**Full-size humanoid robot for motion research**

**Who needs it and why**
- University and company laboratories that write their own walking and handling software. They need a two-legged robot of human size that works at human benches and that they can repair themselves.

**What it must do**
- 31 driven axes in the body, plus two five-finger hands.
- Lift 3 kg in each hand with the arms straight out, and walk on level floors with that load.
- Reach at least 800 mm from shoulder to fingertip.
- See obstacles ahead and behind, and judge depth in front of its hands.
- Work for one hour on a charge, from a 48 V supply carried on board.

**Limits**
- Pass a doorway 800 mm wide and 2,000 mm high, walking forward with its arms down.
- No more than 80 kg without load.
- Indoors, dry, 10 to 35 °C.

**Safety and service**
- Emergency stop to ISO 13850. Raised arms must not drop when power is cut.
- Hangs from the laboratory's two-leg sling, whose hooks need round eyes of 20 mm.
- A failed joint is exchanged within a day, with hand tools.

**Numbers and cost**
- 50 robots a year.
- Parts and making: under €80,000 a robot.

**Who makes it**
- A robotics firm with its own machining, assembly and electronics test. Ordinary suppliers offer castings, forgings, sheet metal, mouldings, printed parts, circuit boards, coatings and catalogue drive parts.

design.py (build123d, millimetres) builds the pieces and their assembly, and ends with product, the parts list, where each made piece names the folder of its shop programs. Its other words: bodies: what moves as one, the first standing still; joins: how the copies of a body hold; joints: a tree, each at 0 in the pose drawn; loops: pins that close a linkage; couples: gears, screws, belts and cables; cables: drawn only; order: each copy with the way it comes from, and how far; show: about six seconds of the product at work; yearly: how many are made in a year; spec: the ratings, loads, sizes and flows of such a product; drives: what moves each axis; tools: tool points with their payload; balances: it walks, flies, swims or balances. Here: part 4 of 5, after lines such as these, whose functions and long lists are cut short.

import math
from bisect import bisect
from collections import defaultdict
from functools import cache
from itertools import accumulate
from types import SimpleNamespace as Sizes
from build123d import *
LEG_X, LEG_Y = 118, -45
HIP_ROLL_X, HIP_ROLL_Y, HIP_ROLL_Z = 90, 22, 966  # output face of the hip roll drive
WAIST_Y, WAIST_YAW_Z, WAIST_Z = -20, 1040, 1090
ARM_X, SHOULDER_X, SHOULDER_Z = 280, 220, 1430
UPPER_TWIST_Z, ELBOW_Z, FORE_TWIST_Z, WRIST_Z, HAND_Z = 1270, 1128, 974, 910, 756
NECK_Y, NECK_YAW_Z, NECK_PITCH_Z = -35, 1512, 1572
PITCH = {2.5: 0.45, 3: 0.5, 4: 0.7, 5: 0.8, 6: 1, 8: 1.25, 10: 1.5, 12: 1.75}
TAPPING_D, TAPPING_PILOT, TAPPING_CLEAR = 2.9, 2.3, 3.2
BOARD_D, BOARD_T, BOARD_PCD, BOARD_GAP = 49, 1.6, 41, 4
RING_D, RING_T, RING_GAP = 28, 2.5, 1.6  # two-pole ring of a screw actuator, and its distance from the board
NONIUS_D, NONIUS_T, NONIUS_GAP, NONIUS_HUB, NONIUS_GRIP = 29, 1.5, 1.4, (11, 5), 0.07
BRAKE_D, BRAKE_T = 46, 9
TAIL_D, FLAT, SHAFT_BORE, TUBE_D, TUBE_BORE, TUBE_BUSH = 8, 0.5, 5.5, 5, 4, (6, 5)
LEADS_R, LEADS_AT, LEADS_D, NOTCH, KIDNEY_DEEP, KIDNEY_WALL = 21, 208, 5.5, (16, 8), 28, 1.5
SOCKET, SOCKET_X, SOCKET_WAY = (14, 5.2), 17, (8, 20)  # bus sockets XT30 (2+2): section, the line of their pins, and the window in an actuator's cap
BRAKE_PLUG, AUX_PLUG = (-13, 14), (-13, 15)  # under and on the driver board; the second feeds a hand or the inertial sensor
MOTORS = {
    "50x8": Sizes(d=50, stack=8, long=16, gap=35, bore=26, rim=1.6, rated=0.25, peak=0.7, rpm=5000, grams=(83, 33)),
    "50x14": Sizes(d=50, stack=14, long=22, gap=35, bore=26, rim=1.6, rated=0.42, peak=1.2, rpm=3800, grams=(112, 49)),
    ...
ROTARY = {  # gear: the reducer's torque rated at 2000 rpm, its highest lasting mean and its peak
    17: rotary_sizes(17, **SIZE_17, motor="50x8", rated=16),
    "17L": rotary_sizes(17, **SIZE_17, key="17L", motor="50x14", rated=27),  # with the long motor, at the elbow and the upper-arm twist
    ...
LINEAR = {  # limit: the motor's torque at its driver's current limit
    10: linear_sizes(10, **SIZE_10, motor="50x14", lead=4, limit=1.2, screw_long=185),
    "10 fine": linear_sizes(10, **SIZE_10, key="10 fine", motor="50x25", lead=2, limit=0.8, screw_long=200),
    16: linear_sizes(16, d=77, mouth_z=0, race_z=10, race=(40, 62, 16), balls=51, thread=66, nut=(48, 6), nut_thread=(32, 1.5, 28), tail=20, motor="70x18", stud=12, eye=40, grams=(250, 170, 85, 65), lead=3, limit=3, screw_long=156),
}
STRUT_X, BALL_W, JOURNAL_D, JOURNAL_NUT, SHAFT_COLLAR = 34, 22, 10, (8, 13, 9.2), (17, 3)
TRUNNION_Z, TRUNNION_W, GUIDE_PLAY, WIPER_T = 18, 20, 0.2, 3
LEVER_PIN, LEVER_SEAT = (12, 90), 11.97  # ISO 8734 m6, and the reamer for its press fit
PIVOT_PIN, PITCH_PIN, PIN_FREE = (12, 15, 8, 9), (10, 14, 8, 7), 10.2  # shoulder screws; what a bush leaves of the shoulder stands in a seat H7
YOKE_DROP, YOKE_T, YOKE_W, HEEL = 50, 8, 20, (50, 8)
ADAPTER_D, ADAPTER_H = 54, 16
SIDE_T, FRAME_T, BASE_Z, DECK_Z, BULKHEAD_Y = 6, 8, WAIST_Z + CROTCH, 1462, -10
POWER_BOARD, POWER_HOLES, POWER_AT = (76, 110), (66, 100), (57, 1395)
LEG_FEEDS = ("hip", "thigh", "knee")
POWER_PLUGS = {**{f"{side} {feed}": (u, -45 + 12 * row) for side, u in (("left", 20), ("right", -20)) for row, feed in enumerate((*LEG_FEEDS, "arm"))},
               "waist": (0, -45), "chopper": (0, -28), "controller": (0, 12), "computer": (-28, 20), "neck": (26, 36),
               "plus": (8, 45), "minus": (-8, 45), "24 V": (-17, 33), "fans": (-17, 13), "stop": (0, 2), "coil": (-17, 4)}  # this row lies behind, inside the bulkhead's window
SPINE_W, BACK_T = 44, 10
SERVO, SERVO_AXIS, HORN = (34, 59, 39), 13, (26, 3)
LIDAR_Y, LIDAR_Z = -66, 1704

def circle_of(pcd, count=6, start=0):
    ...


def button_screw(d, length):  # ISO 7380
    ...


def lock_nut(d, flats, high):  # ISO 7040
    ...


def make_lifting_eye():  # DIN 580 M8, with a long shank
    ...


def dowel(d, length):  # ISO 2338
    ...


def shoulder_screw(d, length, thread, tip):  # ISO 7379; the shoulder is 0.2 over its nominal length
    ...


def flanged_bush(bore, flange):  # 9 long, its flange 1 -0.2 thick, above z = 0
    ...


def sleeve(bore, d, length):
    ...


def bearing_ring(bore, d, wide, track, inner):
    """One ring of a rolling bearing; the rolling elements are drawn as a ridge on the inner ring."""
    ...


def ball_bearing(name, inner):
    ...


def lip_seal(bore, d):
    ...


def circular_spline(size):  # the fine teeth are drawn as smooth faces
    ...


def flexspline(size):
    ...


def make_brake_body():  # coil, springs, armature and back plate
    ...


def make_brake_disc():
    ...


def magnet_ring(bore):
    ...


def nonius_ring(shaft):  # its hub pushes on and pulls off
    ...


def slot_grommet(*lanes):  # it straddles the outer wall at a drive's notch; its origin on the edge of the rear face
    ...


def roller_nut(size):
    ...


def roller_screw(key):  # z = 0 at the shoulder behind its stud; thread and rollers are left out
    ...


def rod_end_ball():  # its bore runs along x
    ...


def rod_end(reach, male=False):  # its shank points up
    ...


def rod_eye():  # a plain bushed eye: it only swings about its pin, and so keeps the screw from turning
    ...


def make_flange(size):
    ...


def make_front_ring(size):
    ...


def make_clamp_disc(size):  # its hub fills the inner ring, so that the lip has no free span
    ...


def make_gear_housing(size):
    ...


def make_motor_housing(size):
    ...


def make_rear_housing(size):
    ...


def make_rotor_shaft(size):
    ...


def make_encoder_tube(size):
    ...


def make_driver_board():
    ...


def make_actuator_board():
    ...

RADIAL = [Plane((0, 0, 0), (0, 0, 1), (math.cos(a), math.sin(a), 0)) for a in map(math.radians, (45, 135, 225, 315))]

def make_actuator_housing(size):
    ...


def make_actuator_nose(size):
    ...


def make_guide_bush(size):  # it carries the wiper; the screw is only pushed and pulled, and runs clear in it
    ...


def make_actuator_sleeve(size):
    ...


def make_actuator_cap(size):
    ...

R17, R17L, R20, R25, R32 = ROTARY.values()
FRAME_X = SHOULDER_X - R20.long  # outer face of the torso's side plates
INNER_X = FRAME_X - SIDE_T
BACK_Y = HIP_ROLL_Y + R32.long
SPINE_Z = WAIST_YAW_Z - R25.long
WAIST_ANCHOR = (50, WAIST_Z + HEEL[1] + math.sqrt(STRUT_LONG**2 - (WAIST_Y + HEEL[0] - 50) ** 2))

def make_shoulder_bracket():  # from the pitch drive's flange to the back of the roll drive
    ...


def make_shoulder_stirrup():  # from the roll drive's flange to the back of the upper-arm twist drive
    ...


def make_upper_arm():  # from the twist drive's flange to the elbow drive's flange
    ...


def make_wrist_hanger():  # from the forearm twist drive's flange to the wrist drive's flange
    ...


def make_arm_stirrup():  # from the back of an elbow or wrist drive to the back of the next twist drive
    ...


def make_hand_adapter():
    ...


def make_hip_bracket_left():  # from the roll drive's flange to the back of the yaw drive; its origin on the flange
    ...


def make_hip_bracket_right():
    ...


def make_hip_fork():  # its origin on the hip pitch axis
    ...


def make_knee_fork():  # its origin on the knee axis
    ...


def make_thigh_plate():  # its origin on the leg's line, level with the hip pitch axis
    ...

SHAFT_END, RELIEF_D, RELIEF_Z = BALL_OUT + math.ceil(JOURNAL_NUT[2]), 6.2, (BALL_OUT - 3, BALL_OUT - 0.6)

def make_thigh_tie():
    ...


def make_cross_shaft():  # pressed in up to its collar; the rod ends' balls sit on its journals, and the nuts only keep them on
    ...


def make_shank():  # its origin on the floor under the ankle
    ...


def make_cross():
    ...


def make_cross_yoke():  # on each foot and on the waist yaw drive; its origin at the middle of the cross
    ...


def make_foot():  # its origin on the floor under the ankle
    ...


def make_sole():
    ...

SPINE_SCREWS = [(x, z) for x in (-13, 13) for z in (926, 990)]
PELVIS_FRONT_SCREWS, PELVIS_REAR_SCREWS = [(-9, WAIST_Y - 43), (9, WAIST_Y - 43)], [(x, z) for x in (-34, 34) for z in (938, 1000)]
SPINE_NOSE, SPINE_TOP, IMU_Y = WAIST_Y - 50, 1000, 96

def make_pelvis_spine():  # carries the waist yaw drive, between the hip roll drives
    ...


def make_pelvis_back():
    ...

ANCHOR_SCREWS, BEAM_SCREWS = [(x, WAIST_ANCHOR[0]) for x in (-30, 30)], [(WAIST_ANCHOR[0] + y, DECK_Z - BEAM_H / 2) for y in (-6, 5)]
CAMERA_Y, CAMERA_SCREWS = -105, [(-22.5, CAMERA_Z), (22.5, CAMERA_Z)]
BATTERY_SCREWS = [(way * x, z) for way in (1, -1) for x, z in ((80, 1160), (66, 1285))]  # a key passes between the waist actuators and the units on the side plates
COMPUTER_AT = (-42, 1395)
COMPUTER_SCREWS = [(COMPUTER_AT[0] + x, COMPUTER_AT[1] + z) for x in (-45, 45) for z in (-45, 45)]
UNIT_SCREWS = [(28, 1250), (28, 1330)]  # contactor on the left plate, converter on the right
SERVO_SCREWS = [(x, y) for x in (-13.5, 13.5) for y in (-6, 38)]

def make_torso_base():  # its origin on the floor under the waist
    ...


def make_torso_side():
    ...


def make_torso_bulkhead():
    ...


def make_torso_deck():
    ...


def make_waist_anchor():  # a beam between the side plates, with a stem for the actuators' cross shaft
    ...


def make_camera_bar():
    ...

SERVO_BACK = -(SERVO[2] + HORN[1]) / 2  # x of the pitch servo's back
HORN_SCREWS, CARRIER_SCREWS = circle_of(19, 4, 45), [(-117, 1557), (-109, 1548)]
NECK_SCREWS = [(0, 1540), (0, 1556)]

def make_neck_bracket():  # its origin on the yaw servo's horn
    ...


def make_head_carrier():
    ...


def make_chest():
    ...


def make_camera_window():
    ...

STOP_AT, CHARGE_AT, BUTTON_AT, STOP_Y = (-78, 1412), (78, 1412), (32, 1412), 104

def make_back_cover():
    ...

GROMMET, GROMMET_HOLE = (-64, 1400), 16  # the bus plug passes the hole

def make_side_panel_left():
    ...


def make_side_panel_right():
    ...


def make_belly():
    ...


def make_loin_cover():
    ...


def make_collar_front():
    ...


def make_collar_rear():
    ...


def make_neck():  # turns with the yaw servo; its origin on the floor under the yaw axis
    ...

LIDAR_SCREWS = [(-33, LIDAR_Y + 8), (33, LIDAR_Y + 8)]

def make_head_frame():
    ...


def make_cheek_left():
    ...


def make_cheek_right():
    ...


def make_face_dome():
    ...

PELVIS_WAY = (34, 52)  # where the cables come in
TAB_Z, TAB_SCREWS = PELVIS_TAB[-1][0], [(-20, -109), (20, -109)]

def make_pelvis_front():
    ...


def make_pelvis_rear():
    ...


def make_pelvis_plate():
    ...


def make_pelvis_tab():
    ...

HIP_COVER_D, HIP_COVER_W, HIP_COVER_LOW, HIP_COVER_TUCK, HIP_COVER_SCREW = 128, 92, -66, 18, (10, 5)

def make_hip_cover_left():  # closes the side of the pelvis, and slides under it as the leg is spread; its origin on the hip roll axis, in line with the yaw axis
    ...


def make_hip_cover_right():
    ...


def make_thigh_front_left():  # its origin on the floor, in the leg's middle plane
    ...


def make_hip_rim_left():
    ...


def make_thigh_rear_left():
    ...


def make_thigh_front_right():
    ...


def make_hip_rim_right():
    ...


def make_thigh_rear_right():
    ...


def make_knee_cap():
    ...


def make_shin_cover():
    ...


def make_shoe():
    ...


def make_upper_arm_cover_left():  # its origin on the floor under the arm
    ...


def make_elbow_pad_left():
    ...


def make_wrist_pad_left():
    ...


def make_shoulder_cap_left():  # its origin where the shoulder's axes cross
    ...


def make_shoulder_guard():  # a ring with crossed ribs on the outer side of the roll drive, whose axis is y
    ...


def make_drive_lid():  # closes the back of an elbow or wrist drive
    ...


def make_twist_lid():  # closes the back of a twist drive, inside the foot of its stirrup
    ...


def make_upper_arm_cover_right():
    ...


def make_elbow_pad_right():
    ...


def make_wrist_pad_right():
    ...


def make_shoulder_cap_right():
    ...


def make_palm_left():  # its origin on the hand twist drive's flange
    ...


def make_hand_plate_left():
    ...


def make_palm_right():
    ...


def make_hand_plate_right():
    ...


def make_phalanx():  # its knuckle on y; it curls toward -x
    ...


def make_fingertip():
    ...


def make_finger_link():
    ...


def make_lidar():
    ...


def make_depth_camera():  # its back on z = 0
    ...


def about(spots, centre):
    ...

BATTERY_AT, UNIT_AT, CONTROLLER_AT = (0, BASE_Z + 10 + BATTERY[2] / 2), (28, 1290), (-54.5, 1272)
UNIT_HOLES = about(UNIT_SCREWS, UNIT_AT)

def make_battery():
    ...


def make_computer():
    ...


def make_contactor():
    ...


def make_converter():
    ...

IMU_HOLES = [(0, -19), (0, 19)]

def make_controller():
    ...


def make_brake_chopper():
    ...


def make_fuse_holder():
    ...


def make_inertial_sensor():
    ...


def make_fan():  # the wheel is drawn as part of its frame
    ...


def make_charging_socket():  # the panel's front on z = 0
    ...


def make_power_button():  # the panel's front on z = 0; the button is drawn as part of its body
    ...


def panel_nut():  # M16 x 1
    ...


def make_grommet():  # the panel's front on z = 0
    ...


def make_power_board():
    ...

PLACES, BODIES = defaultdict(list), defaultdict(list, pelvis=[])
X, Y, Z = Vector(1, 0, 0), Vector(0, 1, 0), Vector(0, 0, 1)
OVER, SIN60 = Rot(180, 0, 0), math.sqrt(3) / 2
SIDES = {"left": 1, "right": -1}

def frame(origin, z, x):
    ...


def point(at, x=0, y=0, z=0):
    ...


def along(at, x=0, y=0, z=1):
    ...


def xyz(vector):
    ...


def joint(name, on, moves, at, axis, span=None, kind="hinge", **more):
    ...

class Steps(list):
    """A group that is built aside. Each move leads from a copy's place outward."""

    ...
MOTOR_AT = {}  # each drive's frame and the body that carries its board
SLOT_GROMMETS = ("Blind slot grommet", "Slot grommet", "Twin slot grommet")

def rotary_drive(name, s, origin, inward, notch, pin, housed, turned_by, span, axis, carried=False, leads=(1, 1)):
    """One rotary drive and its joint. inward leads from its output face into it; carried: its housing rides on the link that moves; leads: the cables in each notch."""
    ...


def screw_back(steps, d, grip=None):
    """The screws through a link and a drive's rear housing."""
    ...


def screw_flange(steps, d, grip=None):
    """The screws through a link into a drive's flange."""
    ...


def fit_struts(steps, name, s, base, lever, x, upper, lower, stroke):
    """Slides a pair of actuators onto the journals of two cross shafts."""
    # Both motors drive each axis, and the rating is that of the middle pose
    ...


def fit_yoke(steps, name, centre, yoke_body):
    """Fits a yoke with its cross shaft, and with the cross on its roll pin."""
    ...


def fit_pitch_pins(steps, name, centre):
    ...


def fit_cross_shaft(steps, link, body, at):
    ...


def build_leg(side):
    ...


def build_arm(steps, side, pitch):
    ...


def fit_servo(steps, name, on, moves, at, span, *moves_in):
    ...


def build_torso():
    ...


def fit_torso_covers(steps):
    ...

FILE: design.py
def build_head(steps):
    at, group = Pos(0, NECK_Y, NECK_YAW_Z), Steps()
    servo = frame((SERVO_BACK, NECK_Y, NECK_PITCH_Z), X, Y) * Rot(0, 0, 180)
    steps.fit("Neck bracket", "neck", at, Z * 30)
    steps.screws(2.5, 8, "neck", at, HORN_SCREWS, 5)
    fit_servo(steps, "neck pitch", "neck", "head", servo, [-45, 13], Z * 80)  # the chin meets the collar beyond this
    steps.screws(2.5, 10, "neck", servo * Rot(0, 180, 0), SERVO_SCREWS, 5)
    steps.fit("Head carrier", "head", Pos(), X * 10)
    steps.screws(2.5, 10, "head", servo, HORN_SCREWS, 6 - 2 * SERVO_BACK)
    steps.fit("Neck", "neck", Pos(0, NECK_Y, 0), Z * 70)
    steps.screws_at(3, 8, "neck", -X, [(SERVO_BACK - 9, NECK_Y + y, z) for y, z in NECK_SCREWS])
    skull = group.fit("Head frame", "head", Pos())
    group.fit("Lidar", "head", Pos(0, LIDAR_Y, LIDAR_Z), Z * -70, Y * -130)
    group.screws_at(TAPPING_D, 9.5, "head", -Z, [(x, y, LIDAR_Z + 2) for x, y in LIDAR_SCREWS], "Tapping screw")
    steps.fit_group("head", group, Y * -55, Z * 100)
    steps.screws_at(3, 8, "head", X, [(9 - SERVO_BACK, y, z) for y, z in CARRIER_SCREWS])
    steps.fit("Face dome", "head", Pos(), Z * 30, Y * 160, join=(skull, "glue"))
    for side, k in SIDES.items():
        steps.fit(f"Cheek {side}", "head", Pos(), X * (90 * k), join=(skull, "glue"))

def build_robot():
    steps, waist = Steps(), Vector(0, WAIST_Y, WAIST_Z)
    steps.fit("Pelvis spine", "pelvis", Pos())
    steps.fit("Inertial sensor", "pelvis", at := Pos(0, IMU_Y, SPINE_TOP), Z * 10)
    steps.screws(3, 8, "pelvis", at, IMU_HOLES, 3)
    yaw = rotary_drive("waist yaw", R25, (0, WAIST_Y, WAIST_YAW_Z), -Z, -Y, Vector(*circle_of(2, 1, 30)[0]), "pelvis", "waist", [-120, 120], Z)
    steps.fit_group(yaw.name, yaw.steps, Z * 90)
    screw_back(steps, yaw)
    steps.fit("Pelvis back", "pelvis", Pos(), Y * 10)
    steps.screws_at(6, 16, "pelvis", Y, [(x, BACK_Y + 4, z) for x, z in SPINE_SCREWS])
    for side, k in SIDES.items():
        bracket, origin = f"{side} hip bracket", Vector(k * HIP_ROLL_X, HIP_ROLL_Y, HIP_ROLL_Z)
        roll = rotary_drive(f"{side} hip roll", R32, origin, Y, Vector(-k * SIN60, 0, 0.5), X * k, "pelvis", bracket, [-20, 35], Y * -k, leads=(2, 0))
        roll.steps.fit(f"Hip bracket {side}", bracket, Pos(origin), Y * -10)
        screw_flange(roll.steps, roll)
        steps.fit_group(roll.name, roll.steps, Y * -1.8, X * (120 * k))
        screw_back(steps, roll)
        leg, hip_yaw = build_leg(side)
        steps.fit_group(f"{side} leg", leg, Z * -10, Y * -150)
        screw_back(steps, hip_yaw)
        steps.fit(f"Hip cover {side}", bracket, Pos(origin.X, LEG_Y, HIP_ROLL_Z), X * (40 * k))
        steps.screws_at(3, 12, bracket, X * k, [(k * (LEG_X + R25.body / 2 + 6), LEG_Y + HIP_COVER_SCREW[0], HIP_ROLL_Z + HIP_COVER_SCREW[1])], "Button screw")

    group = Steps()
    cover = group.fit("Pelvis front", "pelvis", Pos())
    group.fit("Pelvis tab", "pelvis", Pos(), Z * -20)
    group.screws_at(TAPPING_D, 9.5, "pelvis", Z, [(x, y, TAB_Z + 3) for x, y in TAB_SCREWS], "Tapping screw")
    group.fit("Pelvis plate", "pelvis", Pos(), Y * -20, join=(cover, "glue"))
    steps.fit_group("pelvis front", group, Y * -100)
    steps.screws_at(4, 16, "pelvis", -Z, [(x, y, SPINE_Z - 26) for x, y in PELVIS_FRONT_SCREWS])
    steps.fit("Pelvis rear", "pelvis", Pos(), Y * 230)
    steps.screws_at(4, 12, "pelvis", Y, [(x, BACK_Y + BACK_T + 3, z) for x, z in PELVIS_REAR_SCREWS])

    fit_yoke(steps, "waist", waist, "waist")
    screw_flange(steps, yaw, YOKE_T)
    joint("waist roll", "waist", "waist cross", waist, Y, [-15, 15])
    joint("waist pitch", "waist cross", "torso", waist, X, [-10, 38])  # the belly meets the pelvis beyond this
    torso_steps, pitch = build_torso()
    steps.fit_group("torso", torso_steps, Z * 50)
    fit_pitch_pins(steps, "waist", waist)
    group, lower = Steps(), (WAIST_Y + HEEL[0], WAIST_Z + HEEL[1])
    fit_cross_shaft(group, group.fit("Waist anchor", "torso", Pos()), "torso", Vector(0, *WAIST_ANCHOR))
    steps.fit_group("waist anchor", group, Y * 90)
    steps.screws(6, 16, "torso", Pos(0, 0, DECK_Z + FRAME_T), ANCHOR_SCREWS)
    for k in (1, -1):
        steps.screws_at(5, 14, "torso", X * k, [(k * FRAME_X, y, z) for y, z in BEAM_SCREWS])
    fit_struts(steps, "waist", LINEAR["10 fine"], "torso", "waist", 0, WAIST_ANCHOR, lower, [-18, 42])
    for piece, k in (("Contactor", 1), ("Converter", -1)):
        steps.fit(piece, "torso", frame((k * INNER_X, *UNIT_AT), X * -k, Y * -k), Y * 70)
        steps.screws_at(4, 12, "torso", X * k, [(k * FRAME_X, y, z) for y, z in UNIT_SCREWS])
    fit_torso_covers(steps)
    for side in SIDES:
        build_arm(steps, side, pitch[side])
    build_head(steps)
    return steps


ORDER = build_robot()

# ======== Harness

CABLES = []
BUS, THIN = 6, 3
LOOP_Y, UPPER_LOOP_Z, FORE_LOOP_Z = -168, (1360, 1254), (1058, 950)


def stations(stops, k):
    """A name says which link carries the points after it; a tuple is a point, mirrored by k; a list holds stops that are already placed."""
    body, points = None, []
    for stop in (s for item in stops for s in (item if isinstance(item, list) else [item])):
        if isinstance(stop, str):
            body = stop
        else:
            points.append((body, stop if isinstance(stop, Vector) else Vector(k * stop[0], *stop[1:])))
    chords = [b - a for (_, a), (_, b) in zip(points, points[1:])]
    ways = [chords[0], *(a.normalized() * b.length + b.normalized() * a.length for a, b in zip(chords, chords[1:])), chords[-1]]
    return [(body, p, way.normalized()) for (body, p), way in zip(points, ways)]


def cable(d, *stops, k=1, finish="black rubber"):
    CABLES.append({"d": d, "finish": finish, "through": [[body, [round(v, 1) for v in p], [round(v, 3) + 0 for v in way]] for body, p, way in stations(stops, k)]})


def laced(*stops, k):
    """The stops of three bus cables that are laced together along one way."""
    strands, across = [[], [], []], Z
    for body, p, way in stations(stops, k):
        across = (across - way * across.dot(way)).normalized()
        for strand, (u, v) in zip(strands, circle_of(1.2 * BUS, 3)):
            strand += [body, p + across * u + way.cross(across) * (k * v)]
    return strands


def port(name, toward=None, far=False, leaving=False):
    """From outside a drive to the plug on its board. toward picks an actuator's socket or a lane of a twin grommet, far the second notch."""
    at, body, s = MOTOR_AT[name]
    if s.size in (10, 16):
        stops = [point(at, math.copysign(SOCKET_X, toward.X), 0, s.cap_z + z) for z in (16 if s.size == 10 else 12, 6, -1)]
    else:
        lane = 0 if toward is None else math.copysign(4, along(at, 0, 1, 0).dot(toward))
        stops = [point(at, (-1 if far else 1) * r, lane, s.long - 4) for r in (s.body / 2 + 3, s.body / 2 - 2, BOARD_D / 2)]
    return [body, *(stops[::-1] if leaving else stops)]


def inside(name, *points):
    """Stops behind a rotary drive's board, from its axis and its rear face."""
    at, body, s = MOTOR_AT[name]
    return [body, *(point(at, x, y, s.long + z) for x, y, z in points)]


def plug(name, reach=16):
    """From a plug on the power board forward, or backward if reach is negative."""
    (u, v), face = POWER_PLUGS[name], BULKHEAD_Y - 6 - BOARD_T * (reach > 0)
    return ["torso", *(Vector(POWER_AT[0] + u, face - out, POWER_AT[1] + v) for out in (0, 0.7 * reach, reach))]


def back(stops):
    return [stops[0], *stops[:0:-1]]


for name, (at, body, s) in MOTOR_AT.items():  # three phases of 1.5 mm2 (2.5 at hip pitch and knee) and the thermistor; the brake's two leads
    cable(6 if s.size == 16 else 5, body, *(point(at, *circle_of(2 * LEADS_R, 1, LEADS_AT)[0], z) for z in (s.coil_z, s.board_z)), finish="red plastic")
    if getattr(s, "brake", False):
        cable(1.6, body, *(point(at, *BRAKE_PLUG, z) for z in (s.floor_z + BRAKE_T, s.board_z)), finish="blue plastic")

for side, k in SIDES.items():
    out = X * k
    pitch, roll, upper, elbow, fore, wrist, twist = (f"{side} {n}" for n in ("shoulder pitch", "shoulder roll", "upper-arm twist", "elbow", "forearm twist", "wrist", "hand twist"))
    across = [(78, -58, 1382), (85, -74, 1362)] if k > 0 else [(-36, -60, 1380), (-30, -76, 1350), (0, -74, 1329), (70, -74, 1329)]
    cable(BUS, plug(f"{side} arm"), *across, (110, -70, 1344), (128, -48, 1354), (129, 0, 1358), (128, 45, 1374), (125, 68, 1404), (119, 61, 1425), port(pitch, far=True), k=k)
    cable(BUS, port(pitch, leaving=True), (124, -59, 1425), (138, -66, 1407), *((x, *GROMMET) for x in (158, 163, 170, 175)), (191, -74, 1402), (198, -98, 1400), (201, -112, 1380), (200, -100, 1356), (188, -64, 1346), (191, -33, 1352), (213, -27, 1364),
          f"{side} shoulder bracket", (232, -46, 1367), (248, -63, 1363), (273, -66, 1370), port(roll), k=k)
    cable(BUS, inside(roll, (-26, 0, -4), (-26, 0, -1), (-20, 0, 11), (-10, 0, 16), (15, 0, 14), (38, 0, 12)), (276, -82, 1368), (264, -80, 1332), (242, -60, 1312), (232, -26, 1324),
          f"{side} shoulder stirrup", (234, 14, 1346), (236, 49, 1357), (262, 62, 1359), (277, 52, 1360), port(upper, far=True), k=k)
    (high, low), x = UPPER_LOOP_Z, ARM_X
    cable(BUS, port(upper, leaving=True), (x + 5, -80, high - 2), (x + 5, -130, high - 10), (x, LOOP_Y, (high + low) / 2), f"{side} upper arm", (x - 6, -130, low + 8), (x - 8, -75, low - 3), (x - 8, -38, low - 4), (x - 3, -8, 1242),
          (x - 8, 10, 1220), (x - 18, -5, 1195), f"{side} elbow stirrup", (x - 34, -38, 1187), (x - 40, -46, 1172), port(elbow), k=k, finish="grey rubber")
    for bend, following, z in ((elbow, fore, ELBOW_Z), (wrist, twist, WRIST_Z)):
        cable(BUS, port(bend, far=True, leaving=True), (x - 35, 52, z - 33), (x - 20, 63, z - 52), (x - 5, 56, z - 67), port(following, far=True), k=k)
    high, low = FORE_LOOP_Z
    cable(BUS, port(fore, leaving=True), (x, -80, high + 2), (x - 3, -128, high - 6), (x - 10, LOOP_Y + 4, (high + low) / 2), f"{side} wrist stirrup", (x - 22, -128, low + 8), (x - 34, -80, low), (x - 40, -52, low - 10), port(wrist), k=k, finish="grey rubber")
    # The hand's four PTFE-covered wires twist loose in the encoder tube; drawn as one cable
    cable(THIN, inside(twist, *((share * AUX_PLUG[0], share * AUX_PLUG[1], z) for share, z in ((1, -4), (1, 2), (0.85, 9), (0.5, 12), (0.15, 9), (0, 2), (0, -4)))), f"{side} hand", (x, 0, HAND_Z + 10), (x, 0, HAND_Z - 8.5), k=k)

    hip_roll, hip_yaw, hip_ram, knee_ram = (f"{side} {n}" for n in ("hip roll", "hip yaw", "hip actuator", "knee actuator"))
    across = [(96, -59, 1333)] if k > 0 else [(-7, -58, 1328), (20, -54, 1328), (107, -55, 1325)]
    x, y = PELVIS_WAY  # the bight in the flank pays out as the waist turns
    feeds = laced("torso", *across, (119, -48, 1325), (128, -26, 1322), (134, -11, 1298), (129, -14, 1240), (128, -12, 1205), (126, 9, 1187), (122, 36, 1186), (120, 51, 1179), (121, 58, 1159), (123, 51, 1146), (125, 35, 1139), (125, 7, 1137),
                  (121, -28, 1119), (107, -43, 1100), (79, -49, 1086), "pelvis", (62, -21, 1064), (55, 10, 1069), (x + 10, y - 15, 1066), (x + 0, y - 2, 1051), (x, y, 1039), k=k)
    tails = [(81, -49, 1346), (79, -57, 1346), (83, -54, 1362)] if k > 0 else [(-31, -50, 1341), (-38, -59, 1344), (-30, -55, 1358)]
    hip_feed, thigh_feed, knee_feed = ([*plug(f"{side} {feed}"), tail, *strand] for feed, tail, strand in zip(LEG_FEEDS, tails, feeds[::-1]))
    cable(BUS, hip_feed, (27, 63, 1016), (21, 106, 1009), (26, 125, 1006), port(hip_roll, Z), k=k)
    rim = [(u, -k * v, z) for u, v, z in ((-29, 0, -4), (-23, 21, -4), (-6, 32, -4), (19, 24, -4), (28, 12, -4), (38, 5, -4))]  # from an angled plug round the board
    cable(BUS, inside(hip_roll, *rim), port(hip_roll, -Z, leaving=True)[2:], (28, 128, 998), (25, 106, 1004), (24, 70, 1004), (28, 44, 1010), (44, 20, 1016), f"{side} hip bracket", (80, -6, 1012), (124, -26, 998), inside(hip_yaw, (-28, 0, 12), (-28, 0, -4)), k=k)
    cable(BUS, thigh_feed, (41, 39, 1022), (58, 13, 1024), f"{side} hip bracket", (66, -30, 1004), (64, -66, 975), (61, -66, 925), (60, -58, 870), f"{side} hip fork", (67, -54, 838), (86, -54, 826), (98, -66, 806),
          f"{side} thigh", (96, -66, 772), (86, -50, 740), (77, -48, 705), (76, -48, 650), (75, -37, 620), (93, -12, 614), port(hip_ram, -out), k=k)
    cable(BUS, knee_feed, (55, 40, 1024), (65, 32, 1028), f"{side} hip bracket", (73, -32, 1008), (70, -74, 980), (65, -76, 925), (62, -67, 870), f"{side} hip fork", (69, -62, 840), (88, -62, 829), (103, -77, 810),
          f"{side} thigh", (102, -94, 775), (99, -102, 730), (100, -104, 690), port(knee_ram, -out), k=k)
    outer, inner = (f"{side} ankle actuator {n}" for n in ((1, 2) if k > 0 else (2, 1)))
    cable(BUS, port(hip_ram, out, leaving=True), (135, 5, 605), (128, 2, 566), (108, -8, 528), (101, -16, 470), f"{side} shank", (101, -22, 420), (101, -34, 384), port(inner, out), k=k)
    cable(BUS, port(knee_ram, out, leaving=True), (140, -93, 660), (156, -70, 668), (162, -50, 645), (158, -30, 600), (146, -14, 560), (137, -10, 520), (135, -16, 470), f"{side} shank", (135, -22, 420), (135, -34, 384), port(outer, -out), k=k)

cable(BUS, plug("waist"), (52, -47, 1341), (39, -44, 1324), (32, -19, 1320), (50, 2, 1330), (64, 3, 1363), (61, 17, 1379), (55, 40, 1382), port("waist actuator 1", X))
cable(BUS, port("waist actuator 1", -X, leaving=True), (18, 51, 1372), (3, 57, 1382), (-17, 52, 1372), port("waist actuator 2", X))
cable(BUS, port("waist actuator 2", -X, leaving=True), (-60, 53, 1376), (-78, 64, 1374), (-93, 73, 1335), (-74, 66, 1200), (-74, 40, 1130), (-93, 5, 1108), (-66, -18, 1092), "pelvis", (-48, -4, 1081), (-37, 22, 1072), (-26, 42, 1054), (-23, 48, 1035),
      (-19, 42, 1012), (-29, 27, 1001), (-47, 7, 999), (-55, -24, 982), (-46, -69, 950), (-21, -89, 940), (-3, -79, 939), port("waist yaw"))
cable(THIN, inside("waist yaw", (*AUX_PLUG, -4), (-21, 13, -3), (-35, 2, -5)), port("waist yaw", far=True, leaving=True)[2:], (0, 37, 949), (2, 37, 978), (0, 48, 1000), (0, 66, 1006), (0, 81, 1008))

SOCKET_Y = BULKHEAD_Y + 12
cable(6, "torso", (40, SOCKET_Y, 1304), (46, 2.3, 1304), (62, 7, 1307), (77, 20, 1314), finish="orange rubber")  # pack to fuse and contactor; this and the next two are single cores of 10 mm2
cable(6, "torso", (88, 26, 1331), (88, 26, 1340), (86, 26, 1385), (78, 24, 1421), (68, 14, 1437), back(plug("plus", -16)), finish="orange rubber")
cable(6, "torso", (35, SOCKET_Y, 1311), (35, SOCKET_Y, 1317), (38, 9, 1350), (47, 20, 1400), (47, 22, 1424), (48, 13, 1436), back(plug("minus", -16)))
cable(THIN, "torso", (BUTTON_AT[0], STOP_Y - 30, BUTTON_AT[1]), (31, 71, 1410), (22, 66, 1396), (8, 46, 1384), (8, 20, 1364), (18, 5, 1335), (22, SOCKET_Y, 1318), (22, SOCKET_Y, 1311))  # power button to pack
cable(5, "torso", (-36, SOCKET_Y, 1311), (-37, 3, 1320), (-38, 4, 1330))  # pack to the fuses of converter and charging socket
cable(5, "torso", (-60, 6, 1330), (-60, 6, 1324), (-65, 8, 1315), (-77, 12, 1311))
cable(5, "torso", (CHARGE_AT[0], STOP_Y - 11, CHARGE_AT[1]), (78, 80, 1412), (74, 46, 1412), (50, 30, 1412), (0, 16, 1396), (-34, 8, 1376), (-42, 6, 1354), (-42, 6, 1343))
cable(5, "torso", (-92, 20, 1339), (-92, 20, 1345), (-80, 12, 1370), (-40, 12, 1402), (10, 18, 1424), (33, 14, 1428), back(plug("24 V", -16)))
cable(5, plug("chopper"), (53, -62, 1362), (73, -83, 1335), (95, -79, 1335), (116, -76, 1327), (122, -75, 1312))
cable(THIN, plug("coil", -10), (44, 3, 1396), (64, 6, 1380), (76, 14, 1350), (80, 18, 1331))
cable(4, plug("stop", -10), (51, 7, 1400), (30, 12, 1412), (0, 26, 1414), (-40, 28, 1424), (-68, 36, 1418), (-78, 52, 1412), (-78, 60, 1412))  # both contacts
cable(THIN, plug("fans", -10), (44, 3, 1410), (62, 14, 1404), (72, 60, 1385), (70, 84, 1366), (66, 93, 1355))
cable(THIN, "torso", (44, 93, 1355), (40, 92, 1360), (0, 92, 1366), (-40, 92, 1360), (-44, 93, 1355))
cable(4, plug("computer", 14), (26, -40, 1415), (19, -44, 1415), (13, -44, 1415))
cable(7, plug("controller"), (55, -60, 1403), (42, -84, 1376), (14, -90, 1338), (-40, -88, 1328), (-78, -87, 1331), (-116, -76, 1330), (-125, -73, 1318), (-126, -73, 1312))  # 24 V, six CAN pairs, neck bus and stop lines
cable(4, "torso", (-97, -26, 1346), (-102, -26, 1347), (-114, -27, 1341), (-118, -30, 1322), (-120, -33, 1312))  # Ethernet
cable(4, "torso", (13, -34, 1400), (15, -35, 1400), (27, -52, 1404), (43, -86, 1402), (60, -109, 1404), (59, -120, 1391), (49, -122, 1385), (45, -122, 1385))  # camera
for x in (-21, -19):  # speaker
    cable(1.5, "torso", (x, -66, 1340), (x, -69, 1337), (x, -92, 1335), (x, -99, 1306), (x, -98, 1140), (x, -94, 1122), (x, -89, 1117))
cable(4, plug("neck"), (75, -49, 1447), (50, -42, 1464), (36, -30, 1484), (22, -22, 1490), (17, -22, 1490))
cable(THIN, "torso", (17, -10, 1496), (20, -12, 1497), (27, -14, 1508), "neck", (20, -9, 1524), (5, -5, 1534), (0, -12, 1542), (0, -18, 1544))
cable(4, "torso", (-40, -34, 1450), (-40, -34, 1456), (-38, -32, 1490), (-24, -12, 1512), "neck", (-14, -8, 1540), (-8, -10, 1580), (-11, -18, 1599), "head", (-29, -25, 1602), (-44, -30, 1588), (-52, -38, 1586), (-60, -54, 1604), (-58, -64, 1650), (-55, -64, 1685), (-38, -66, 1696), (-25, -70, 1702))  # lidar

# ======== What each piece is

STRONG, SOFT, STEEL, NYLON = "aluminium 7075-T6", "aluminium 6061-T6", "alloy steel 42CrMo4", "PA12"
ANODISED, PLAIN = "#2b2b2d anodised aluminium", "plain aluminium"
SILVER, GUNMETAL, GRAPHITE, DARK, BLACK = "#cfcbc6 paint", "#7d7a77 paint", "#4a4847 paint", "#29292b paint", "#141416 paint"
PIECES = {}


def made(material, finish, *names, **more):
    for name in names:
        for piece in [name.replace("*", side) for side in SIDES] if "*" in name else [name]:
            PIECES[piece] = {"folder": piece.lower().replace(" ", "_"), "material": material, "finish": finish, **more}


def bought(name, material, finish, parts, threads=None):
    """parts: the grams of each piece of the unit; threads: those of each."""
    for piece, grams in parts.items():
        PIECES[piece] = {"bought": name, "material": material, "finish": finish, "grams": grams, **({"threads": threads[piece]} if piece in (threads or {}) else {})}


def thread(d, a, b, male=False, pitch=None):
    return {"male": male, "d": d, "pitch": pitch or PITCH[d], "from": xyz(a), "to": xyz(b)}


def tapped(d, spots, a, b):
    return [thread(d, (x, y, a), (x, y, b)) for x, y in spots]


made(STRONG, ANODISED, "Shoulder bracket", "Shoulder stirrup", "Upper arm", "Wrist hanger", "Arm stirrup", "Hip bracket *", "Hip fork", "Knee fork", "Thigh plate", "Shank", "Cross yoke", "Pelvis spine", "Pelvis back", "Torso base", "Waist anchor")
made(STRONG, ANODISED, "Foot", "Neck bracket", "Head carrier")
made(SOFT, ANODISED, "Torso side", "Torso bulkhead", "Torso deck", "Camera bar")
made(SOFT, PLAIN, "Hand adapter", "Thigh tie")
made(STEEL, "steel", "Cross")
made(STEEL, "steel", "Cross shaft", threads=[thread(8, Z * way * RELIEF_Z[1], Z * way * SHAFT_END, True) for way in (1, -1)])
made("rubber", "black rubber", "Sole")
made("acrylic", "#101418 plastic", "Camera window")
made("FR4", "black plastic", "Driver board", "Actuator board", "Power board")
made(NYLON, SILVER, "Chest", "Cheek *", "Shoulder cap *", "Elbow pad *", "Wrist pad *")
made(NYLON, GUNMETAL, "Thigh front *", "Thigh rear *", "Knee cap", "Shin cover", "Shoe", "Pelvis plate", "Pelvis tab", "Face dome", "Back cover", "Shoulder guard")
made(NYLON, GRAPHITE, "Belly", "Loin cover", "Collar front", "Collar rear", "Neck", "Pelvis front", "Pelvis rear", "Hip cover *", "Drive lid", "Twist lid")
made(NYLON, DARK, "Side panel *", "Hip rim *", "Upper arm cover *")
made(NYLON, BLACK, "Head frame")
for key, s in ROTARY.items():
    size = s.size
    made(SOFT, ANODISED, f"Motor housing {key}", *(f"{n} {size}" for n in ("Front ring", "Gear housing", "Rear housing")))
    made(STRONG, PLAIN, f"Flange {size}", f"Rotor shaft {key}")
    made(*((STEEL, "steel") if size > 20 else (STRONG, PLAIN)), f"Clamp disc {size}")
    made("stainless steel 304", "stainless steel", f"Encoder tube {key}")
    bought(f"strain wave reducer, {s.series} set of size {size}, boss for {s.boss_n} x M{s.boss_screw}, hub bore with a flat, ratio {s.ratio}, " + "{} N m rated, {} N m lasting mean, {} N m peak".format(*s.gear),
           "steel", "steel", {f"{n} {size}": g for n, g in zip(("Circular spline", "Flexspline", "Wave generator"), s.grams)})
    bought("crossed roller bearing {} x {} x {}, split outer ring".format(*s.race), "steel", "steel", {f"Roller bearing {size} {n} ring": g for n, g in zip(("outer", "inner"), s.grams[3:])})
for key, s in LINEAR.items():
    (bore, fine, tip), size = s.nut_thread, s.size
    made(STRONG, ANODISED, f"Actuator housing {key}", threads=[thread(s.thread, (0, 0, s.mouth_z), (0, 0, s.race_z - 0.5), pitch=1.5)])
    made(STRONG, ANODISED, f"Actuator nose {size}", threads=[thread(s.thread, (0, 0, s.mouth_z + 2.2 * bool(s.mouth_z)), (0, 0, s.race_z), True, 1.5)])
    made(STRONG, ANODISED, f"Actuator cap {key}")
    made(STRONG, PLAIN, f"Actuator sleeve {key}")
    made("phosphor bronze", "bronze", f"Guide bush {size}")
    bought(f"planetary roller screw {size} x {s.lead}, {s.screw_long} long, nut with wipers and threaded nose", "steel", "steel", {f"Roller nut {key}": s.grams[0], f"Roller screw {key}": s.grams[1]},
           {f"Roller nut {key}": [thread(bore, (0, 0, 0), (0, 0, tip), True, fine)], f"Roller screw {key}": [thread(s.stud, (0, 0, 0), (0, 0, -14), True)]})
    bought(f"oiled felt ring {size} x {size + 6} x {WIPER_T}", "felt", "dark grey felt", {f"Wiper {size}": 0.2})
    bought("double-row angular contact ball bearing {} x {} x {}".format(*s.race), "steel", "steel", {f"Thrust bearing {size} {n} ring": g for n, g in zip(("outer", "inner"), s.grams[2:])})
bought(f"female rod eye M12 with plain bush, bore {LEVER_PIN[0]}, 18 wide", "steel", "steel", {"Rod end 12": 100}, {"Rod end 12": [thread(12, (0, 0, LINEAR[16].eye), (0, 0, LINEAR[16].eye - 16))]})
bought(f"anti-rotation rod end M8, female, bore {JOURNAL_D}, ball {BALL_W} wide", "steel", "steel", {"Rod end 8": 32, "Rod end 8 ball": 30}, {"Rod end 8": [thread(8, (0, 0, LINEAR[10].eye), (0, 0, LINEAR[10].eye - 16))]})
bought(f"anti-rotation rod end M8, male, bore {JOURNAL_D}, ball {BALL_W} wide", "steel", "steel", {"Tail end": 20, "Tail end ball": 30}, {"Tail end": [thread(8, (0, 0, 18), (0, 0, 32), True)]})
for name, m in MOTORS.items():
    bought(f"frameless torque motor {m.d} x {m.stack}, rotor bore {m.bore}, wound for {m.rpm} rpm at 48 V, {m.rated} N m rated, {m.peak} N m peak, with thermistor", "steel", "copper", {f"Stator {name}": m.grams[0], f"Rotor {name}": m.grams[1]})
    PIECES[f"Rotor {name}"]["finish"] = "steel"
for bore in (TUBE_D, TAIL_D):
    bought(f"nonius encoder ring {NONIUS_D} x {NONIUS_T}, 32 and 31 pole pairs on a steel back, nylon push-on hub for a {bore} shaft", "PA6", "dark grey plastic", {f"Magnet ring {bore}": 6})
for bore in (s.tail for s in LINEAR.values()):
    bought(f"encoder magnet ring {RING_D} x {RING_T}, bore {bore}, magnetised across", "aluminium", "dark grey plastic", {f"Magnet ring {bore}": 4})
for bore in (s.flange_d for s in ROTARY.values()):
    bought(f"lip seal {bore} x {bore + 6} x 3, cut to size", "rubber NBR", "black rubber", {f"Lip seal {bore}": round(bore / 20, 1)})
bought(f"spring-applied brake 0.5 N m, 24 V, bore {TAIL_D}, {BRAKE_D} x {BRAKE_T}, flat type", "steel", "blackened steel", {"Brake body": 55, "Brake disc": 10})
bought("flanged composite bush 10 x 12 x 9, flange 18", "steel", "bronze", {"Bush 10": 3.4})
bought("flanged composite bush 12 x 14 x 9, flange 20", "steel", "bronze", {"Bush 12": 4})
bought(f"polymer plain bush {TUBE_D} x {TUBE_BUSH[0]} x {TUBE_BUSH[1]}", "acetal (POM)", "grey plastic", {"Tube bush": 0.06})
for piece, (d, length, size, tip), grams in (("Pitch pin", PITCH_PIN, 20), ("Roll pin", (10, 46, 8, 13), 42), ("Pivot pin", PIVOT_PIN, 33)):
    bought(f"shoulder screw {d} x {length}, M{size} x {tip}, 12.9", "steel", "steel", {piece: grams}, {piece: [thread(size, (0, 0, -length - 0.2), (0, 0, -length - 0.2 - tip), True)]})
bought("hardened dowel pin {} m6 x {}, steel, ISO 8734".format(*LEVER_PIN), "hardened steel, 60 HRC", "steel", {"Lever pin": 80})
bought(f"aluminium round spacer M2.5 x {BOARD_GAP}, plain, outside 5", "aluminium", PLAIN, {"Board spacer": 0.2})
bought("aluminium round spacer M3 x 6, plain, outside 6", "aluminium", PLAIN, {"Power board spacer": 0.33})
HAND = "dexterous hand, left or right, 48 V 1 A, CAN, six self-locking servos for twelve joints, 10 N a finger"
HAND_THREADS = [thread(3, point(plane.location, 4 - ADAPTER_H, 0, 23), point(plane.location, 4 - ADAPTER_H, 0, 15)) for plane in RADIAL]
bought(HAND, "aluminium", DARK, {"Palm left": 400, "Palm right": 400, "Thumb base": 15, "Phalanx": 10, "Fingertip": 10, "Finger link": 1}, {"Palm left": HAND_THREADS, "Palm right": HAND_THREADS})
bought(HAND, "ABS", GUNMETAL, {"Hand plate left": 20, "Hand plate right": 20})
bought("bus servo 24 V 3 A, 8 N m at stall, with absolute encoder", "aluminium", ANODISED, {"Servo case": 150, "Servo horn": 15}, {"Servo case": tapped(2.5, SERVO_SCREWS, 0, 7), "Servo horn": tapped(2.5, HORN_SCREWS, SERVO[2] + HORN[1], SERVO[2] + HORN[1] - 5)})
bought("dome lidar, 360 x 59 degrees, 24 V 6.5 W, Ethernet", "PC", "#1d4f9c plastic", {"Lidar": 200})
bought("stereo depth camera 90 x 25 x 25, USB 3, 5 V 3.5 W", "aluminium", BLACK, {"Depth camera": 72}, {"Depth camera": tapped(3, [(x, 0) for x, _ in CAMERA_SCREWS], 0, 4)})
bought("lithium-ion battery pack 48 V 18 Ah, 120 A peak, with protection board, thermistor, switch input and keyed plugs", "ABS V0", "black plastic", {"Battery": 4600}, {"Battery": tapped(5, about(BATTERY_SCREWS, BATTERY_AT), 0, 10)})
bought("embedded computer 24 V 60 W, with heat sink, Ethernet and USB 3", "aluminium", ANODISED, {"Computer": 800}, {"Computer": tapped(4, about(COMPUTER_SCREWS, COMPUTER_AT), 0, 8)})
bought("DC contactor 100 A, 24 V coil, with precharge resistor and 80 A fuse", "PA6-GF30 V0", "black plastic", {"Contactor": 180}, {"Contactor": tapped(4, UNIT_HOLES, 0, 8)})
bought("DC converter 48 V to 24 V, 15 A, fused", "aluminium", PLAIN, {"Converter": 220}, {"Converter": tapped(4, UNIT_HOLES, 0, 8)})
bought("real-time motion controller 24 V 8 W, six CAN FD ports, two stop inputs, radio stop contact", "aluminium", ANODISED, {"Motion controller": 170})
bought("brake chopper with resistor, switches at 56 V, 2 ohm, 1.5 kW for 2 s, 30 W lasting, with thermal cut-out", "aluminium", PLAIN, {"Brake chopper": 190})
bought("holder with two mini blade fuses, 10 A 58 V", "PA6-GF30 V0", "black plastic", {"Fuse holder": 12})
bought("lifting eye bolt DIN 580 M8 x 20, 140 kg", "steel", "blackened steel", {"Lifting eye": 55}, {"Lifting eye": [thread(8, (0, 0, 0), (0, 0, -20), True)]})
bought("inertial sensor, 6 axes, 9 to 60 V 0.5 W, CAN", "aluminium", "red paint", {"Inertial sensor": 25})
bought("box speaker 84 x 22 x 14, 8 ohm 3 W", "ABS", "black plastic", {"Speaker": 22})
bought("axial fan 50 x 50 x 10, 24 V 1.5 W, 18 m3/h", "PBT-GF30", "black plastic", {"Fan": 18})
bought("emergency stop button 22 mm, 30 mm head, twist release", "PA6", "red plastic", {"Stop button": 23}, {"Stop button": [thread(22, (0, 0, -0.5), (0, 0, -13), True, 1.5)]})
bought("charging socket 16 mm, 2 poles, 60 V 10 A, with nut", "brass", "chrome", {"Charging socket": 14, "Socket nut": 2.2},
       {"Charging socket": [thread(16, (0, 0, -0.5), (0, 0, -14), True, 1)], "Socket nut": [thread(16, (0, 0, -3), (0, 0, -6), pitch=1)]})
bought("latching power button 16 mm, 3 A, with nut", "stainless steel 304", "stainless steel", {"Power button": 16, "Button nut": 2},
       {"Power button": [thread(16, (0, 0, -0.5), (0, 0, -15), True, 1)], "Button nut": [thread(16, (0, 0, -3), (0, 0, -6), pitch=1)]})
bought(f"split rubber grommet, grips a 6 cable, for a {GROMMET_HOLE} hole", "rubber", "black rubber", {"Grommet": 1.3})
for piece, kind in zip(SLOT_GROMMETS, ("blind", "grips one cable of 3 to 6", "grips two cables of 3 to 6")):
    bought(f"strain-relief slot grommet {NOTCH[0]} x {NOTCH[1]}, split, {kind}", "rubber", "black rubber", {piece: 0.6})
bought("contact block 2 NC, 24 V 6 A, with fixing ring, for 22 mm buttons", "PA6", "grey plastic", {"Stop contacts": 32}, {"Stop contacts": [thread(22, (0, 0, -3), (0, 0, -14), pitch=1.5)]})
STANDARDS = {"Screw": "ISO4762", "Button screw": "ISO7380", "Nut": "ISO7040", "Tapping screw": "TAPPING", "Dowel": "ISO2338", "Bearing": "BEARING"}
for piece in PLACES:
    for kind, standard in STANDARDS.items():
        if piece.startswith(f"{kind} "):
            PIECES[piece] = {"bought": f"{standard} {piece[len(kind):].split()[0]}"}

if __name__ == "__main__":
    assembly = Compound(children=[
        *[at * make_actuator_board() for at in PLACES["Actuator board"]],  # Actuator board
        *[at * make_actuator_cap(10) for at in PLACES["Actuator cap 10"]],  # Actuator cap 10
        *[at * make_actuator_cap("10 fine") for at in PLACES["Actuator cap 10 fine"]],  # Actuator cap 10 fine
        *[at * make_actuator_cap(16) for at in PLACES["Actuator cap 16"]],  # Actuator cap 16
        *[at * make_actuator_housing(10) for at in PLACES["Actuator housing 10"]],  # Actuator housing 10
        *[at * make_actuator_housing("10 fine") for at in PLACES["Actuator housing 10 fine"]],  # Actuator housing 10 fine
        *[at * make_actuator_housing(16) for at in PLACES["Actuator housing 16"]],  # Actuator housing 16
        *[at * make_actuator_nose(10) for at in PLACES["Actuator nose 10"]],  # Actuator nose 10
        *[at * make_actuator_nose(16) for at in PLACES["Actuator nose 16"]],  # Actuator nose 16
        *[at * make_actuator_sleeve(10) for at in PLACES["Actuator sleeve 10"]],  # Actuator sleeve 10
        *[at * make_actuator_sleeve("10 fine") for at in PLACES["Actuator sleeve 10 fine"]],  # Actuator sleeve 10 fine
        *[at * make_actuator_sleeve(16) for at in PLACES["Actuator sleeve 16"]],  # Actuator sleeve 16
        *[at * make_arm_stirrup() for at in PLACES["Arm stirrup"]],  # Arm stirrup
        *[at * make_back_cover() for at in PLACES["Back cover"]],  # Back cover
        *[at * make_belly() for at in PLACES["Belly"]],  # Belly
        *[at * make_camera_bar() for at in PLACES["Camera bar"]],  # Camera bar
        *[at * make_camera_window() for at in PLACES["Camera window"]],  # Camera window
        *[at * make_cheek_left() for at in PLACES["Cheek left"]],  # Cheek left
        *[at * make_cheek_right() for at in PLACES["Cheek right"]],  # Cheek right
        *[at * make_chest() for at in PLACES["Chest"]],  # Chest
        *[at * make_clamp_disc(17) for at in PLACES["Clamp disc 17"]],  # Clamp disc 17
        *[at * make_clamp_disc(20) for at in PLACES["Clamp disc 20"]],  # Clamp disc 20
        *[at * make_clamp_disc(25) for at in PLACES["Clamp disc 25"]],  # Clamp disc 25
        *[at * make_clamp_disc(32) for at in PLACES["Clamp disc 32"]],  # Clamp disc 32
        *[at * make_collar_front() for at in PLACES["Collar front"]],  # Collar front
        *[at * make_collar_rear() for at in PLACES["Collar rear"]],  # Collar rear
        *[at * make_cross() for at in PLACES["Cross"]],  # Cross
        *[at * make_cross_shaft() for at in PLACES["Cross shaft"]],  # Cross shaft
        *[at * make_cross_yoke() for at in PLACES["Cross yoke"]],  # Cross yoke
        *[at * make_drive_lid() for at in PLACES["Drive lid"]],  # Drive lid
        *[at * make_driver_board() for at in PLACES["Driver board"]],  # Driver board
        *[at * make_elbow_pad_left() for at in PLACES["Elbow pad left"]],  # Elbow pad left
        *[at * make_elbow_pad_right() for at in PLACES["Elbow pad right"]],  # Elbow pad right
        *[at * make_encoder_tube(17) for at in PLACES["Encoder tube 17"]],  # Encoder tube 17
        *[at * make_encoder_tube("17L") for at in PLACES["Encoder tube 17L"]],  # Encoder tube 17L
        *[at * make_encoder_tube(20) for at in PLACES["Encoder tube 20"]],  # Encoder tube 20
        *[at * make_encoder_tube(25) for at in PLACES["Encoder tube 25"]],  # Encoder tube 25
        *[at * make_encoder_tube(32) for at in PLACES["Encoder tube 32"]],  # Encoder tube 32
        *[at * make_face_dome() for at in PLACES["Face dome"]],  # Face dome
        *[at * make_flange(17) for at in PLACES["Flange 17"]],  # Flange 17
        *[at * make_flange(20) for at in PLACES["Flange 20"]],  # Flange 20
        *[at * make_flange(25) for at in PLACES["Flange 25"]],  # Flange 25
        *[at * make_flange(32) for at in PLACES["Flange 32"]],  # Flange 32
        *[at * make_foot() for at in PLACES["Foot"]],  # Foot
        *[at * make_front_ring(17) for at in PLACES["Front ring 17"]],  # Front ring 17
        *[at * make_front_ring(20) for at in PLACES["Front ring 20"]],  # Front ring 20
        *[at * make_front_ring(25) for at in PLACES["Front ring 25"]],  # Front ring 25
        *[at * make_front_ring(32) for at in PLACES["Front ring 32"]],  # Front ring 32
        *[at * make_gear_housing(17) for at in PLACES["Gear housing 17"]],  # Gear housing 17
        *[at * make_gear_housing(20) for at in PLACES["Gear housing 20"]],  # Gear housing 20
        *[at * make_gear_housing(25) for at in PLACES["Gear housing 25"]],  # Gear housing 25
        *[at * make_gear_housing(32) for at in PLACES["Gear housing 32"]],  # Gear housing 32
        *[at * make_guide_bush(10) for at in PLACES["Guide bush 10"]],  # Guide bush 10
        *[at * make_guide_bush(16) for at in PLACES["Guide bush 16"]],  # Guide bush 16
        *[at * make_hand_adapter() for at in PLACES["Hand adapter"]],  # Hand adapter
        *[at * make_head_carrier() for at in PLACES["Head carrier"]],  # Head carrier
        *[at * make_head_frame() for at in PLACES["Head frame"]],  # Head frame
        *[at * make_hip_bracket_left() for at in PLACES["Hip bracket left"]],  # Hip bracket left
        *[at * make_hip_bracket_right() for at in PLACES["Hip bracket right"]],  # Hip bracket right
        *[at * make_hip_cover_left() for at in PLACES["Hip cover left"]],  # Hip cover left
        *[at * make_hip_cover_right() for at in PLACES["Hip cover right"]],  # Hip cover right
        *[at * make_hip_fork() for at in PLACES["Hip fork"]],  # Hip fork
        *[at * make_hip_rim_left() for at in PLACES["Hip rim left"]],  # Hip rim left
        *[at * make_hip_rim_right() for at in PLACES["Hip rim right"]],  # Hip rim right
        *[at * make_knee_cap() for at in PLACES["Knee cap"]],  # Knee cap
        *[at * make_knee_fork() for at in PLACES["Knee fork"]],  # Knee fork
        *[at * make_loin_cover() for at in PLACES["Loin cover"]],  # Loin cover
        *[at * make_motor_housing(17) for at in PLACES["Motor housing 17"]],  # Motor housing 17
        *[at * make_motor_housing("17L") for at in PLACES["Motor housing 17L"]],  # Motor housing 17L
        *[at * make_motor_housing(20) for at in PLACES["Motor housing 20"]],  # Motor housing 20
        *[at * make_motor_housing(25) for at in PLACES["Motor housing 25"]],  # Motor housing 25
        *[at * make_motor_housing(32) for at in PLACES["Motor housing 32"]],  # Motor housing 32
        *[at * make_neck() for at in PLACES["Neck"]],  # Neck
        *[at * make_neck_bracket() for at in PLACES["Neck bracket"]],  # Neck bracket
        *[at * make_pelvis_back() for at in PLACES["Pelvis back"]],  # Pelvis back
        *[at * make_pelvis_front() for at in PLACES["Pelvis front"]],  # Pelvis front
        *[at * make_pelvis_plate() for at in PLACES["Pelvis plate"]],  # Pelvis plate
        *[at * make_pelvis_rear() for at in PLACES["Pelvis rear"]],  # Pelvis rear
        *[at * make_pelvis_spine() for at in PLACES["Pelvis spine"]],  # Pelvis spine
        *[at * make_pelvis_tab() for at in PLACES["Pelvis tab"]],  # Pelvis tab
        *[at * make_power_board() for at in PLACES["Power board"]],  # Power board
        *[at * make_rear_housing(17) for at in PLACES["Rear housing 17"]],  # Rear housing 17
        *[at * make_rear_housing(20) for at in PLACES["Rear housing 20"]],  # Rear housing 20
        *[at * make_rear_housing(25) for at in PLACES["Rear housing 25"]],  # Rear housing 25
        *[at * make_rear_housing(32) for at in PLACES["Rear housing 32"]],  # Rear housing 32
        *[at * make_rotor_shaft(17) for at in PLACES["Rotor shaft 17"]],  # Rotor shaft 17
        *[at * make_rotor_shaft("17L") for at in PLACES["Rotor shaft 17L"]],  # Rotor shaft 17L
        *[at * make_rotor_shaft(20) for at in PLACES["Rotor shaft 20"]],  # Rotor shaft 20
        *[at * make_rotor_shaft(25) for at in PLACES["Rotor shaft 25"]],  # Rotor shaft 25
        *[at * make_rotor_shaft(32) for at in PLACES["Rotor shaft 32"]],  # Rotor shaft 32
        *[at * make_shank() for at in PLACES["Shank"]],  # Shank
        *[at * make_shin_cover() for at in PLACES["Shin cover"]],  # Shin cover
        *[at * make_shoe() for at in PLACES["Shoe"]],  # Shoe
        *[at * make_shoulder_bracket() for at in PLACES["Shoulder bracket"]],  # Shoulder bracket
        *[at * make_shoulder_cap_left() for at in PLACES["Shoulder cap left"]],  # Shoulder cap left
        *[at * make_shoulder_cap_right() for at in PLACES["Shoulder cap right"]],  # Shoulder cap right

        *[at * make_shoulder_guard() for at in PLACES["Shoulder guard"]],  # Shoulder guard
        *[at * make_shoulder_stirrup() for at in PLACES["Shoulder stirrup"]],  # Shoulder stirrup
        *[at * make_side_panel_left() for at in PLACES["Side panel left"]],  # Side panel left
        *[at * make_side_panel_right() for at in PLACES["Side panel right"]],  # Side panel right
        *[at * make_sole() for at in PLACES["Sole"]],  # Sole
        *[at * make_thigh_front_left() for at in PLACES["Thigh front left"]],  # Thigh front left
        *[at * make_thigh_front_right() for at in PLACES["Thigh front right"]],  # Thigh front right
        *[at * make_thigh_plate() for at in PLACES["Thigh plate"]],  # Thigh plate
        *[at * make_thigh_rear_left() for at in PLACES["Thigh rear left"]],  # Thigh rear left
        *[at * make_thigh_rear_right() for at in PLACES["Thigh rear right"]],  # Thigh rear right
        *[at * make_thigh_tie() for at in PLACES["Thigh tie"]],  # Thigh tie
        *[at * make_torso_base() for at in PLACES["Torso base"]],  # Torso base
        *[at * make_torso_bulkhead() for at in PLACES["Torso bulkhead"]],  # Torso bulkhead
        *[at * make_torso_deck() for at in PLACES["Torso deck"]],  # Torso deck
        *[at * make_torso_side() for at in PLACES["Torso side"]],  # Torso side
        *[at * make_twist_lid() for at in PLACES["Twist lid"]],  # Twist lid
        *[at * make_upper_arm() for at in PLACES["Upper arm"]],  # Upper arm
        *[at * make_upper_arm_cover_left() for at in PLACES["Upper arm cover left"]],  # Upper arm cover left
        *[at * make_upper_arm_cover_right() for at in PLACES["Upper arm cover right"]],  # Upper arm cover right
        *[at * make_waist_anchor() for at in PLACES["Waist anchor"]],  # Waist anchor
        *[at * make_wrist_hanger() for at in PLACES["Wrist hanger"]],  # Wrist hanger
        *[at * make_wrist_pad_left() for at in PLACES["Wrist pad left"]],  # Wrist pad left
        *[at * make_wrist_pad_right() for at in PLACES["Wrist pad right"]],  # Wrist pad right
        *[at * make_battery() for at in PLACES["Battery"]],  # Battery
        *[at * ball_bearing("688", True) for at in PLACES["Bearing 688 inner ring"]],  # Bearing 688 inner ring
        *[at * ball_bearing("688", False) for at in PLACES["Bearing 688 outer ring"]],  # Bearing 688 outer ring
        *[at * ball_bearing("6800", True) for at in PLACES["Bearing 6800 inner ring"]],  # Bearing 6800 inner ring
        *[at * ball_bearing("6800", False) for at in PLACES["Bearing 6800 outer ring"]],  # Bearing 6800 outer ring
        *[at * ball_bearing("6801", True) for at in PLACES["Bearing 6801 inner ring"]],  # Bearing 6801 inner ring
        *[at * ball_bearing("6801", False) for at in PLACES["Bearing 6801 outer ring"]],  # Bearing 6801 outer ring
        *[at * ball_bearing("6802", True) for at in PLACES["Bearing 6802 inner ring"]],  # Bearing 6802 inner ring
        *[at * ball_bearing("6802", False) for at in PLACES["Bearing 6802 outer ring"]],  # Bearing 6802 outer ring
        *[at * slot_grommet() for at in PLACES["Blind slot grommet"]],  # Blind slot grommet
        *[at * sleeve(2.7, 5, BOARD_GAP) for at in PLACES["Board spacer"]],  # Board spacer
        *[at * make_brake_body() for at in PLACES["Brake body"]],  # Brake body
        *[at * make_brake_chopper() for at in PLACES["Brake chopper"]],  # Brake chopper
        *[at * make_brake_disc() for at in PLACES["Brake disc"]],  # Brake disc
        *[at * flanged_bush(10, 18) for at in PLACES["Bush 10"]],  # Bush 10
        *[at * flanged_bush(12, 20) for at in PLACES["Bush 12"]],  # Bush 12
        *[at * panel_nut() for at in PLACES["Button nut"]],  # Button nut
        *[at * button_screw(3, 8) for at in PLACES["Button screw M3x8"]],  # Button screw M3x8
        *[at * button_screw(3, 10) for at in PLACES["Button screw M3x10"]],  # Button screw M3x10
        *[at * button_screw(3, 12) for at in PLACES["Button screw M3x12"]],  # Button screw M3x12
        *[at * make_charging_socket() for at in PLACES["Charging socket"]],  # Charging socket
        *[at * circular_spline(17) for at in PLACES["Circular spline 17"]],  # Circular spline 17
        *[at * circular_spline(20) for at in PLACES["Circular spline 20"]],  # Circular spline 20
        *[at * circular_spline(25) for at in PLACES["Circular spline 25"]],  # Circular spline 25
        *[at * circular_spline(32) for at in PLACES["Circular spline 32"]],  # Circular spline 32
        *[at * make_computer() for at in PLACES["Computer"]],  # Computer
        *[at * make_contactor() for at in PLACES["Contactor"]],  # Contactor
        *[at * make_converter() for at in PLACES["Converter"]],  # Converter
        *[at * make_depth_camera() for at in PLACES["Depth camera"]],  # Depth camera
        *[at * dowel(4, 10) for at in PLACES["Dowel 4x10"]],  # Dowel 4x10
        *[at * dowel(4, 12) for at in PLACES["Dowel 4x12"]],  # Dowel 4x12
        *[at * dowel(5, 12) for at in PLACES["Dowel 5x12"]],  # Dowel 5x12
        *[at * dowel(6, 14) for at in PLACES["Dowel 6x14"]],  # Dowel 6x14
        *[at * make_fan() for at in PLACES["Fan"]],  # Fan
        *[at * make_finger_link() for at in PLACES["Finger link"]],  # Finger link
        *[at * make_fingertip() for at in PLACES["Fingertip"]],  # Fingertip
        *[at * flexspline(17) for at in PLACES["Flexspline 17"]],  # Flexspline 17
        *[at * flexspline(20) for at in PLACES["Flexspline 20"]],  # Flexspline 20
        *[at * flexspline(25) for at in PLACES["Flexspline 25"]],  # Flexspline 25
        *[at * flexspline(32) for at in PLACES["Flexspline 32"]],  # Flexspline 32
        *[at * make_fuse_holder() for at in PLACES["Fuse holder"]],  # Fuse holder
        *[at * make_grommet() for at in PLACES["Grommet"]],  # Grommet
        *[at * make_hand_plate_left() for at in PLACES["Hand plate left"]],  # Hand plate left
        *[at * make_hand_plate_right() for at in PLACES["Hand plate right"]],  # Hand plate right
        *[at * make_inertial_sensor() for at in PLACES["Inertial sensor"]],  # Inertial sensor
        *[at * dowel(*LEVER_PIN) for at in PLACES["Lever pin"]],  # Lever pin
        *[at * make_lidar() for at in PLACES["Lidar"]],  # Lidar
        *[at * make_lifting_eye() for at in PLACES["Lifting eye"]],  # Lifting eye
        *[at * lip_seal(46, 52) for at in PLACES["Lip seal 46"]],  # Lip seal 46
        *[at * lip_seal(56, 62) for at in PLACES["Lip seal 56"]],  # Lip seal 56
        *[at * lip_seal(68, 74) for at in PLACES["Lip seal 68"]],  # Lip seal 68
        *[at * lip_seal(90, 96) for at in PLACES["Lip seal 90"]],  # Lip seal 90
        *[at * nonius_ring(TUBE_D) for at in PLACES["Magnet ring 5"]],  # Magnet ring 5
        *[at * nonius_ring(TAIL_D) for at in PLACES["Magnet ring 8"]],  # Magnet ring 8
        *[at * magnet_ring(14) for at in PLACES["Magnet ring 14"]],  # Magnet ring 14
        *[at * magnet_ring(20) for at in PLACES["Magnet ring 20"]],  # Magnet ring 20
        *[at * make_controller() for at in PLACES["Motion controller"]],  # Motion controller
        *[at * lock_nut(*JOURNAL_NUT) for at in PLACES["Nut M8"]],  # Nut M8
        *[at * make_palm_left() for at in PLACES["Palm left"]],  # Palm left
        *[at * make_palm_right() for at in PLACES["Palm right"]],  # Palm right
        *[at * make_phalanx() for at in PLACES["Phalanx"]],  # Phalanx
        *[at * shoulder_screw(*PITCH_PIN) for at in PLACES["Pitch pin"]],  # Pitch pin
        *[at * shoulder_screw(*PIVOT_PIN) for at in PLACES["Pivot pin"]],  # Pivot pin
        *[at * sleeve(3.2, 6, 6) for at in PLACES["Power board spacer"]],  # Power board spacer
        *[at * make_power_button() for at in PLACES["Power button"]],  # Power button
        *[at * rod_end(LINEAR[10].eye) for at in PLACES["Rod end 8"]],  # Rod end 8
        *[at * rod_end_ball() for at in PLACES["Rod end 8 ball"]],  # Rod end 8 ball
        *[at * rod_eye() for at in PLACES["Rod end 12"]],  # Rod end 12
        *[at * shoulder_screw(10, 46, 8, 13) for at in PLACES["Roll pin"]],  # Roll pin
        *[at * bearing_ring(*R17.race, R17.rollers, True) for at in PLACES["Roller bearing 17 inner ring"]],  # Roller bearing 17 inner ring
        *[at * bearing_ring(*R17.race, R17.rollers, False) for at in PLACES["Roller bearing 17 outer ring"]],  # Roller bearing 17 outer ring
        *[at * bearing_ring(*R20.race, R20.rollers, True) for at in PLACES["Roller bearing 20 inner ring"]],  # Roller bearing 20 inner ring
        *[at * bearing_ring(*R20.race, R20.rollers, False) for at in PLACES["Roller bearing 20 outer ring"]],  # Roller bearing 20 outer ring
        *[at * bearing_ring(*R25.race, R25.rollers, True) for at in PLACES["Roller bearing 25 inner ring"]],  # Roller bearing 25 inner ring
        *[at * bearing_ring(*R25.race, R25.rollers, False) for at in PLACES["Roller bearing 25 outer ring"]],  # Roller bearing 25 outer ring
        *[at * bearing_ring(*R32.race, R32.rollers, True) for at in PLACES["Roller bearing 32 inner ring"]],  # Roller bearing 32 inner ring
        *[at * bearing_ring(*R32.race, R32.rollers, False) for at in PLACES["Roller bearing 32 outer ring"]],  # Roller bearing 32 outer ring
        *[at * roller_nut(10) for at in PLACES["Roller nut 10"]],  # Roller nut 10
        *[at * roller_nut(10) for at in PLACES["Roller nut 10 fine"]],  # Roller nut 10 fine
        *[at * roller_nut(16) for at in PLACES["Roller nut 16"]],  # Roller nut 16
        *[at * roller_screw(10) for at in PLACES["Roller screw 10"]],  # Roller screw 10
        *[at * roller_screw("10 fine") for at in PLACES["Roller screw 10 fine"]],  # Roller screw 10 fine
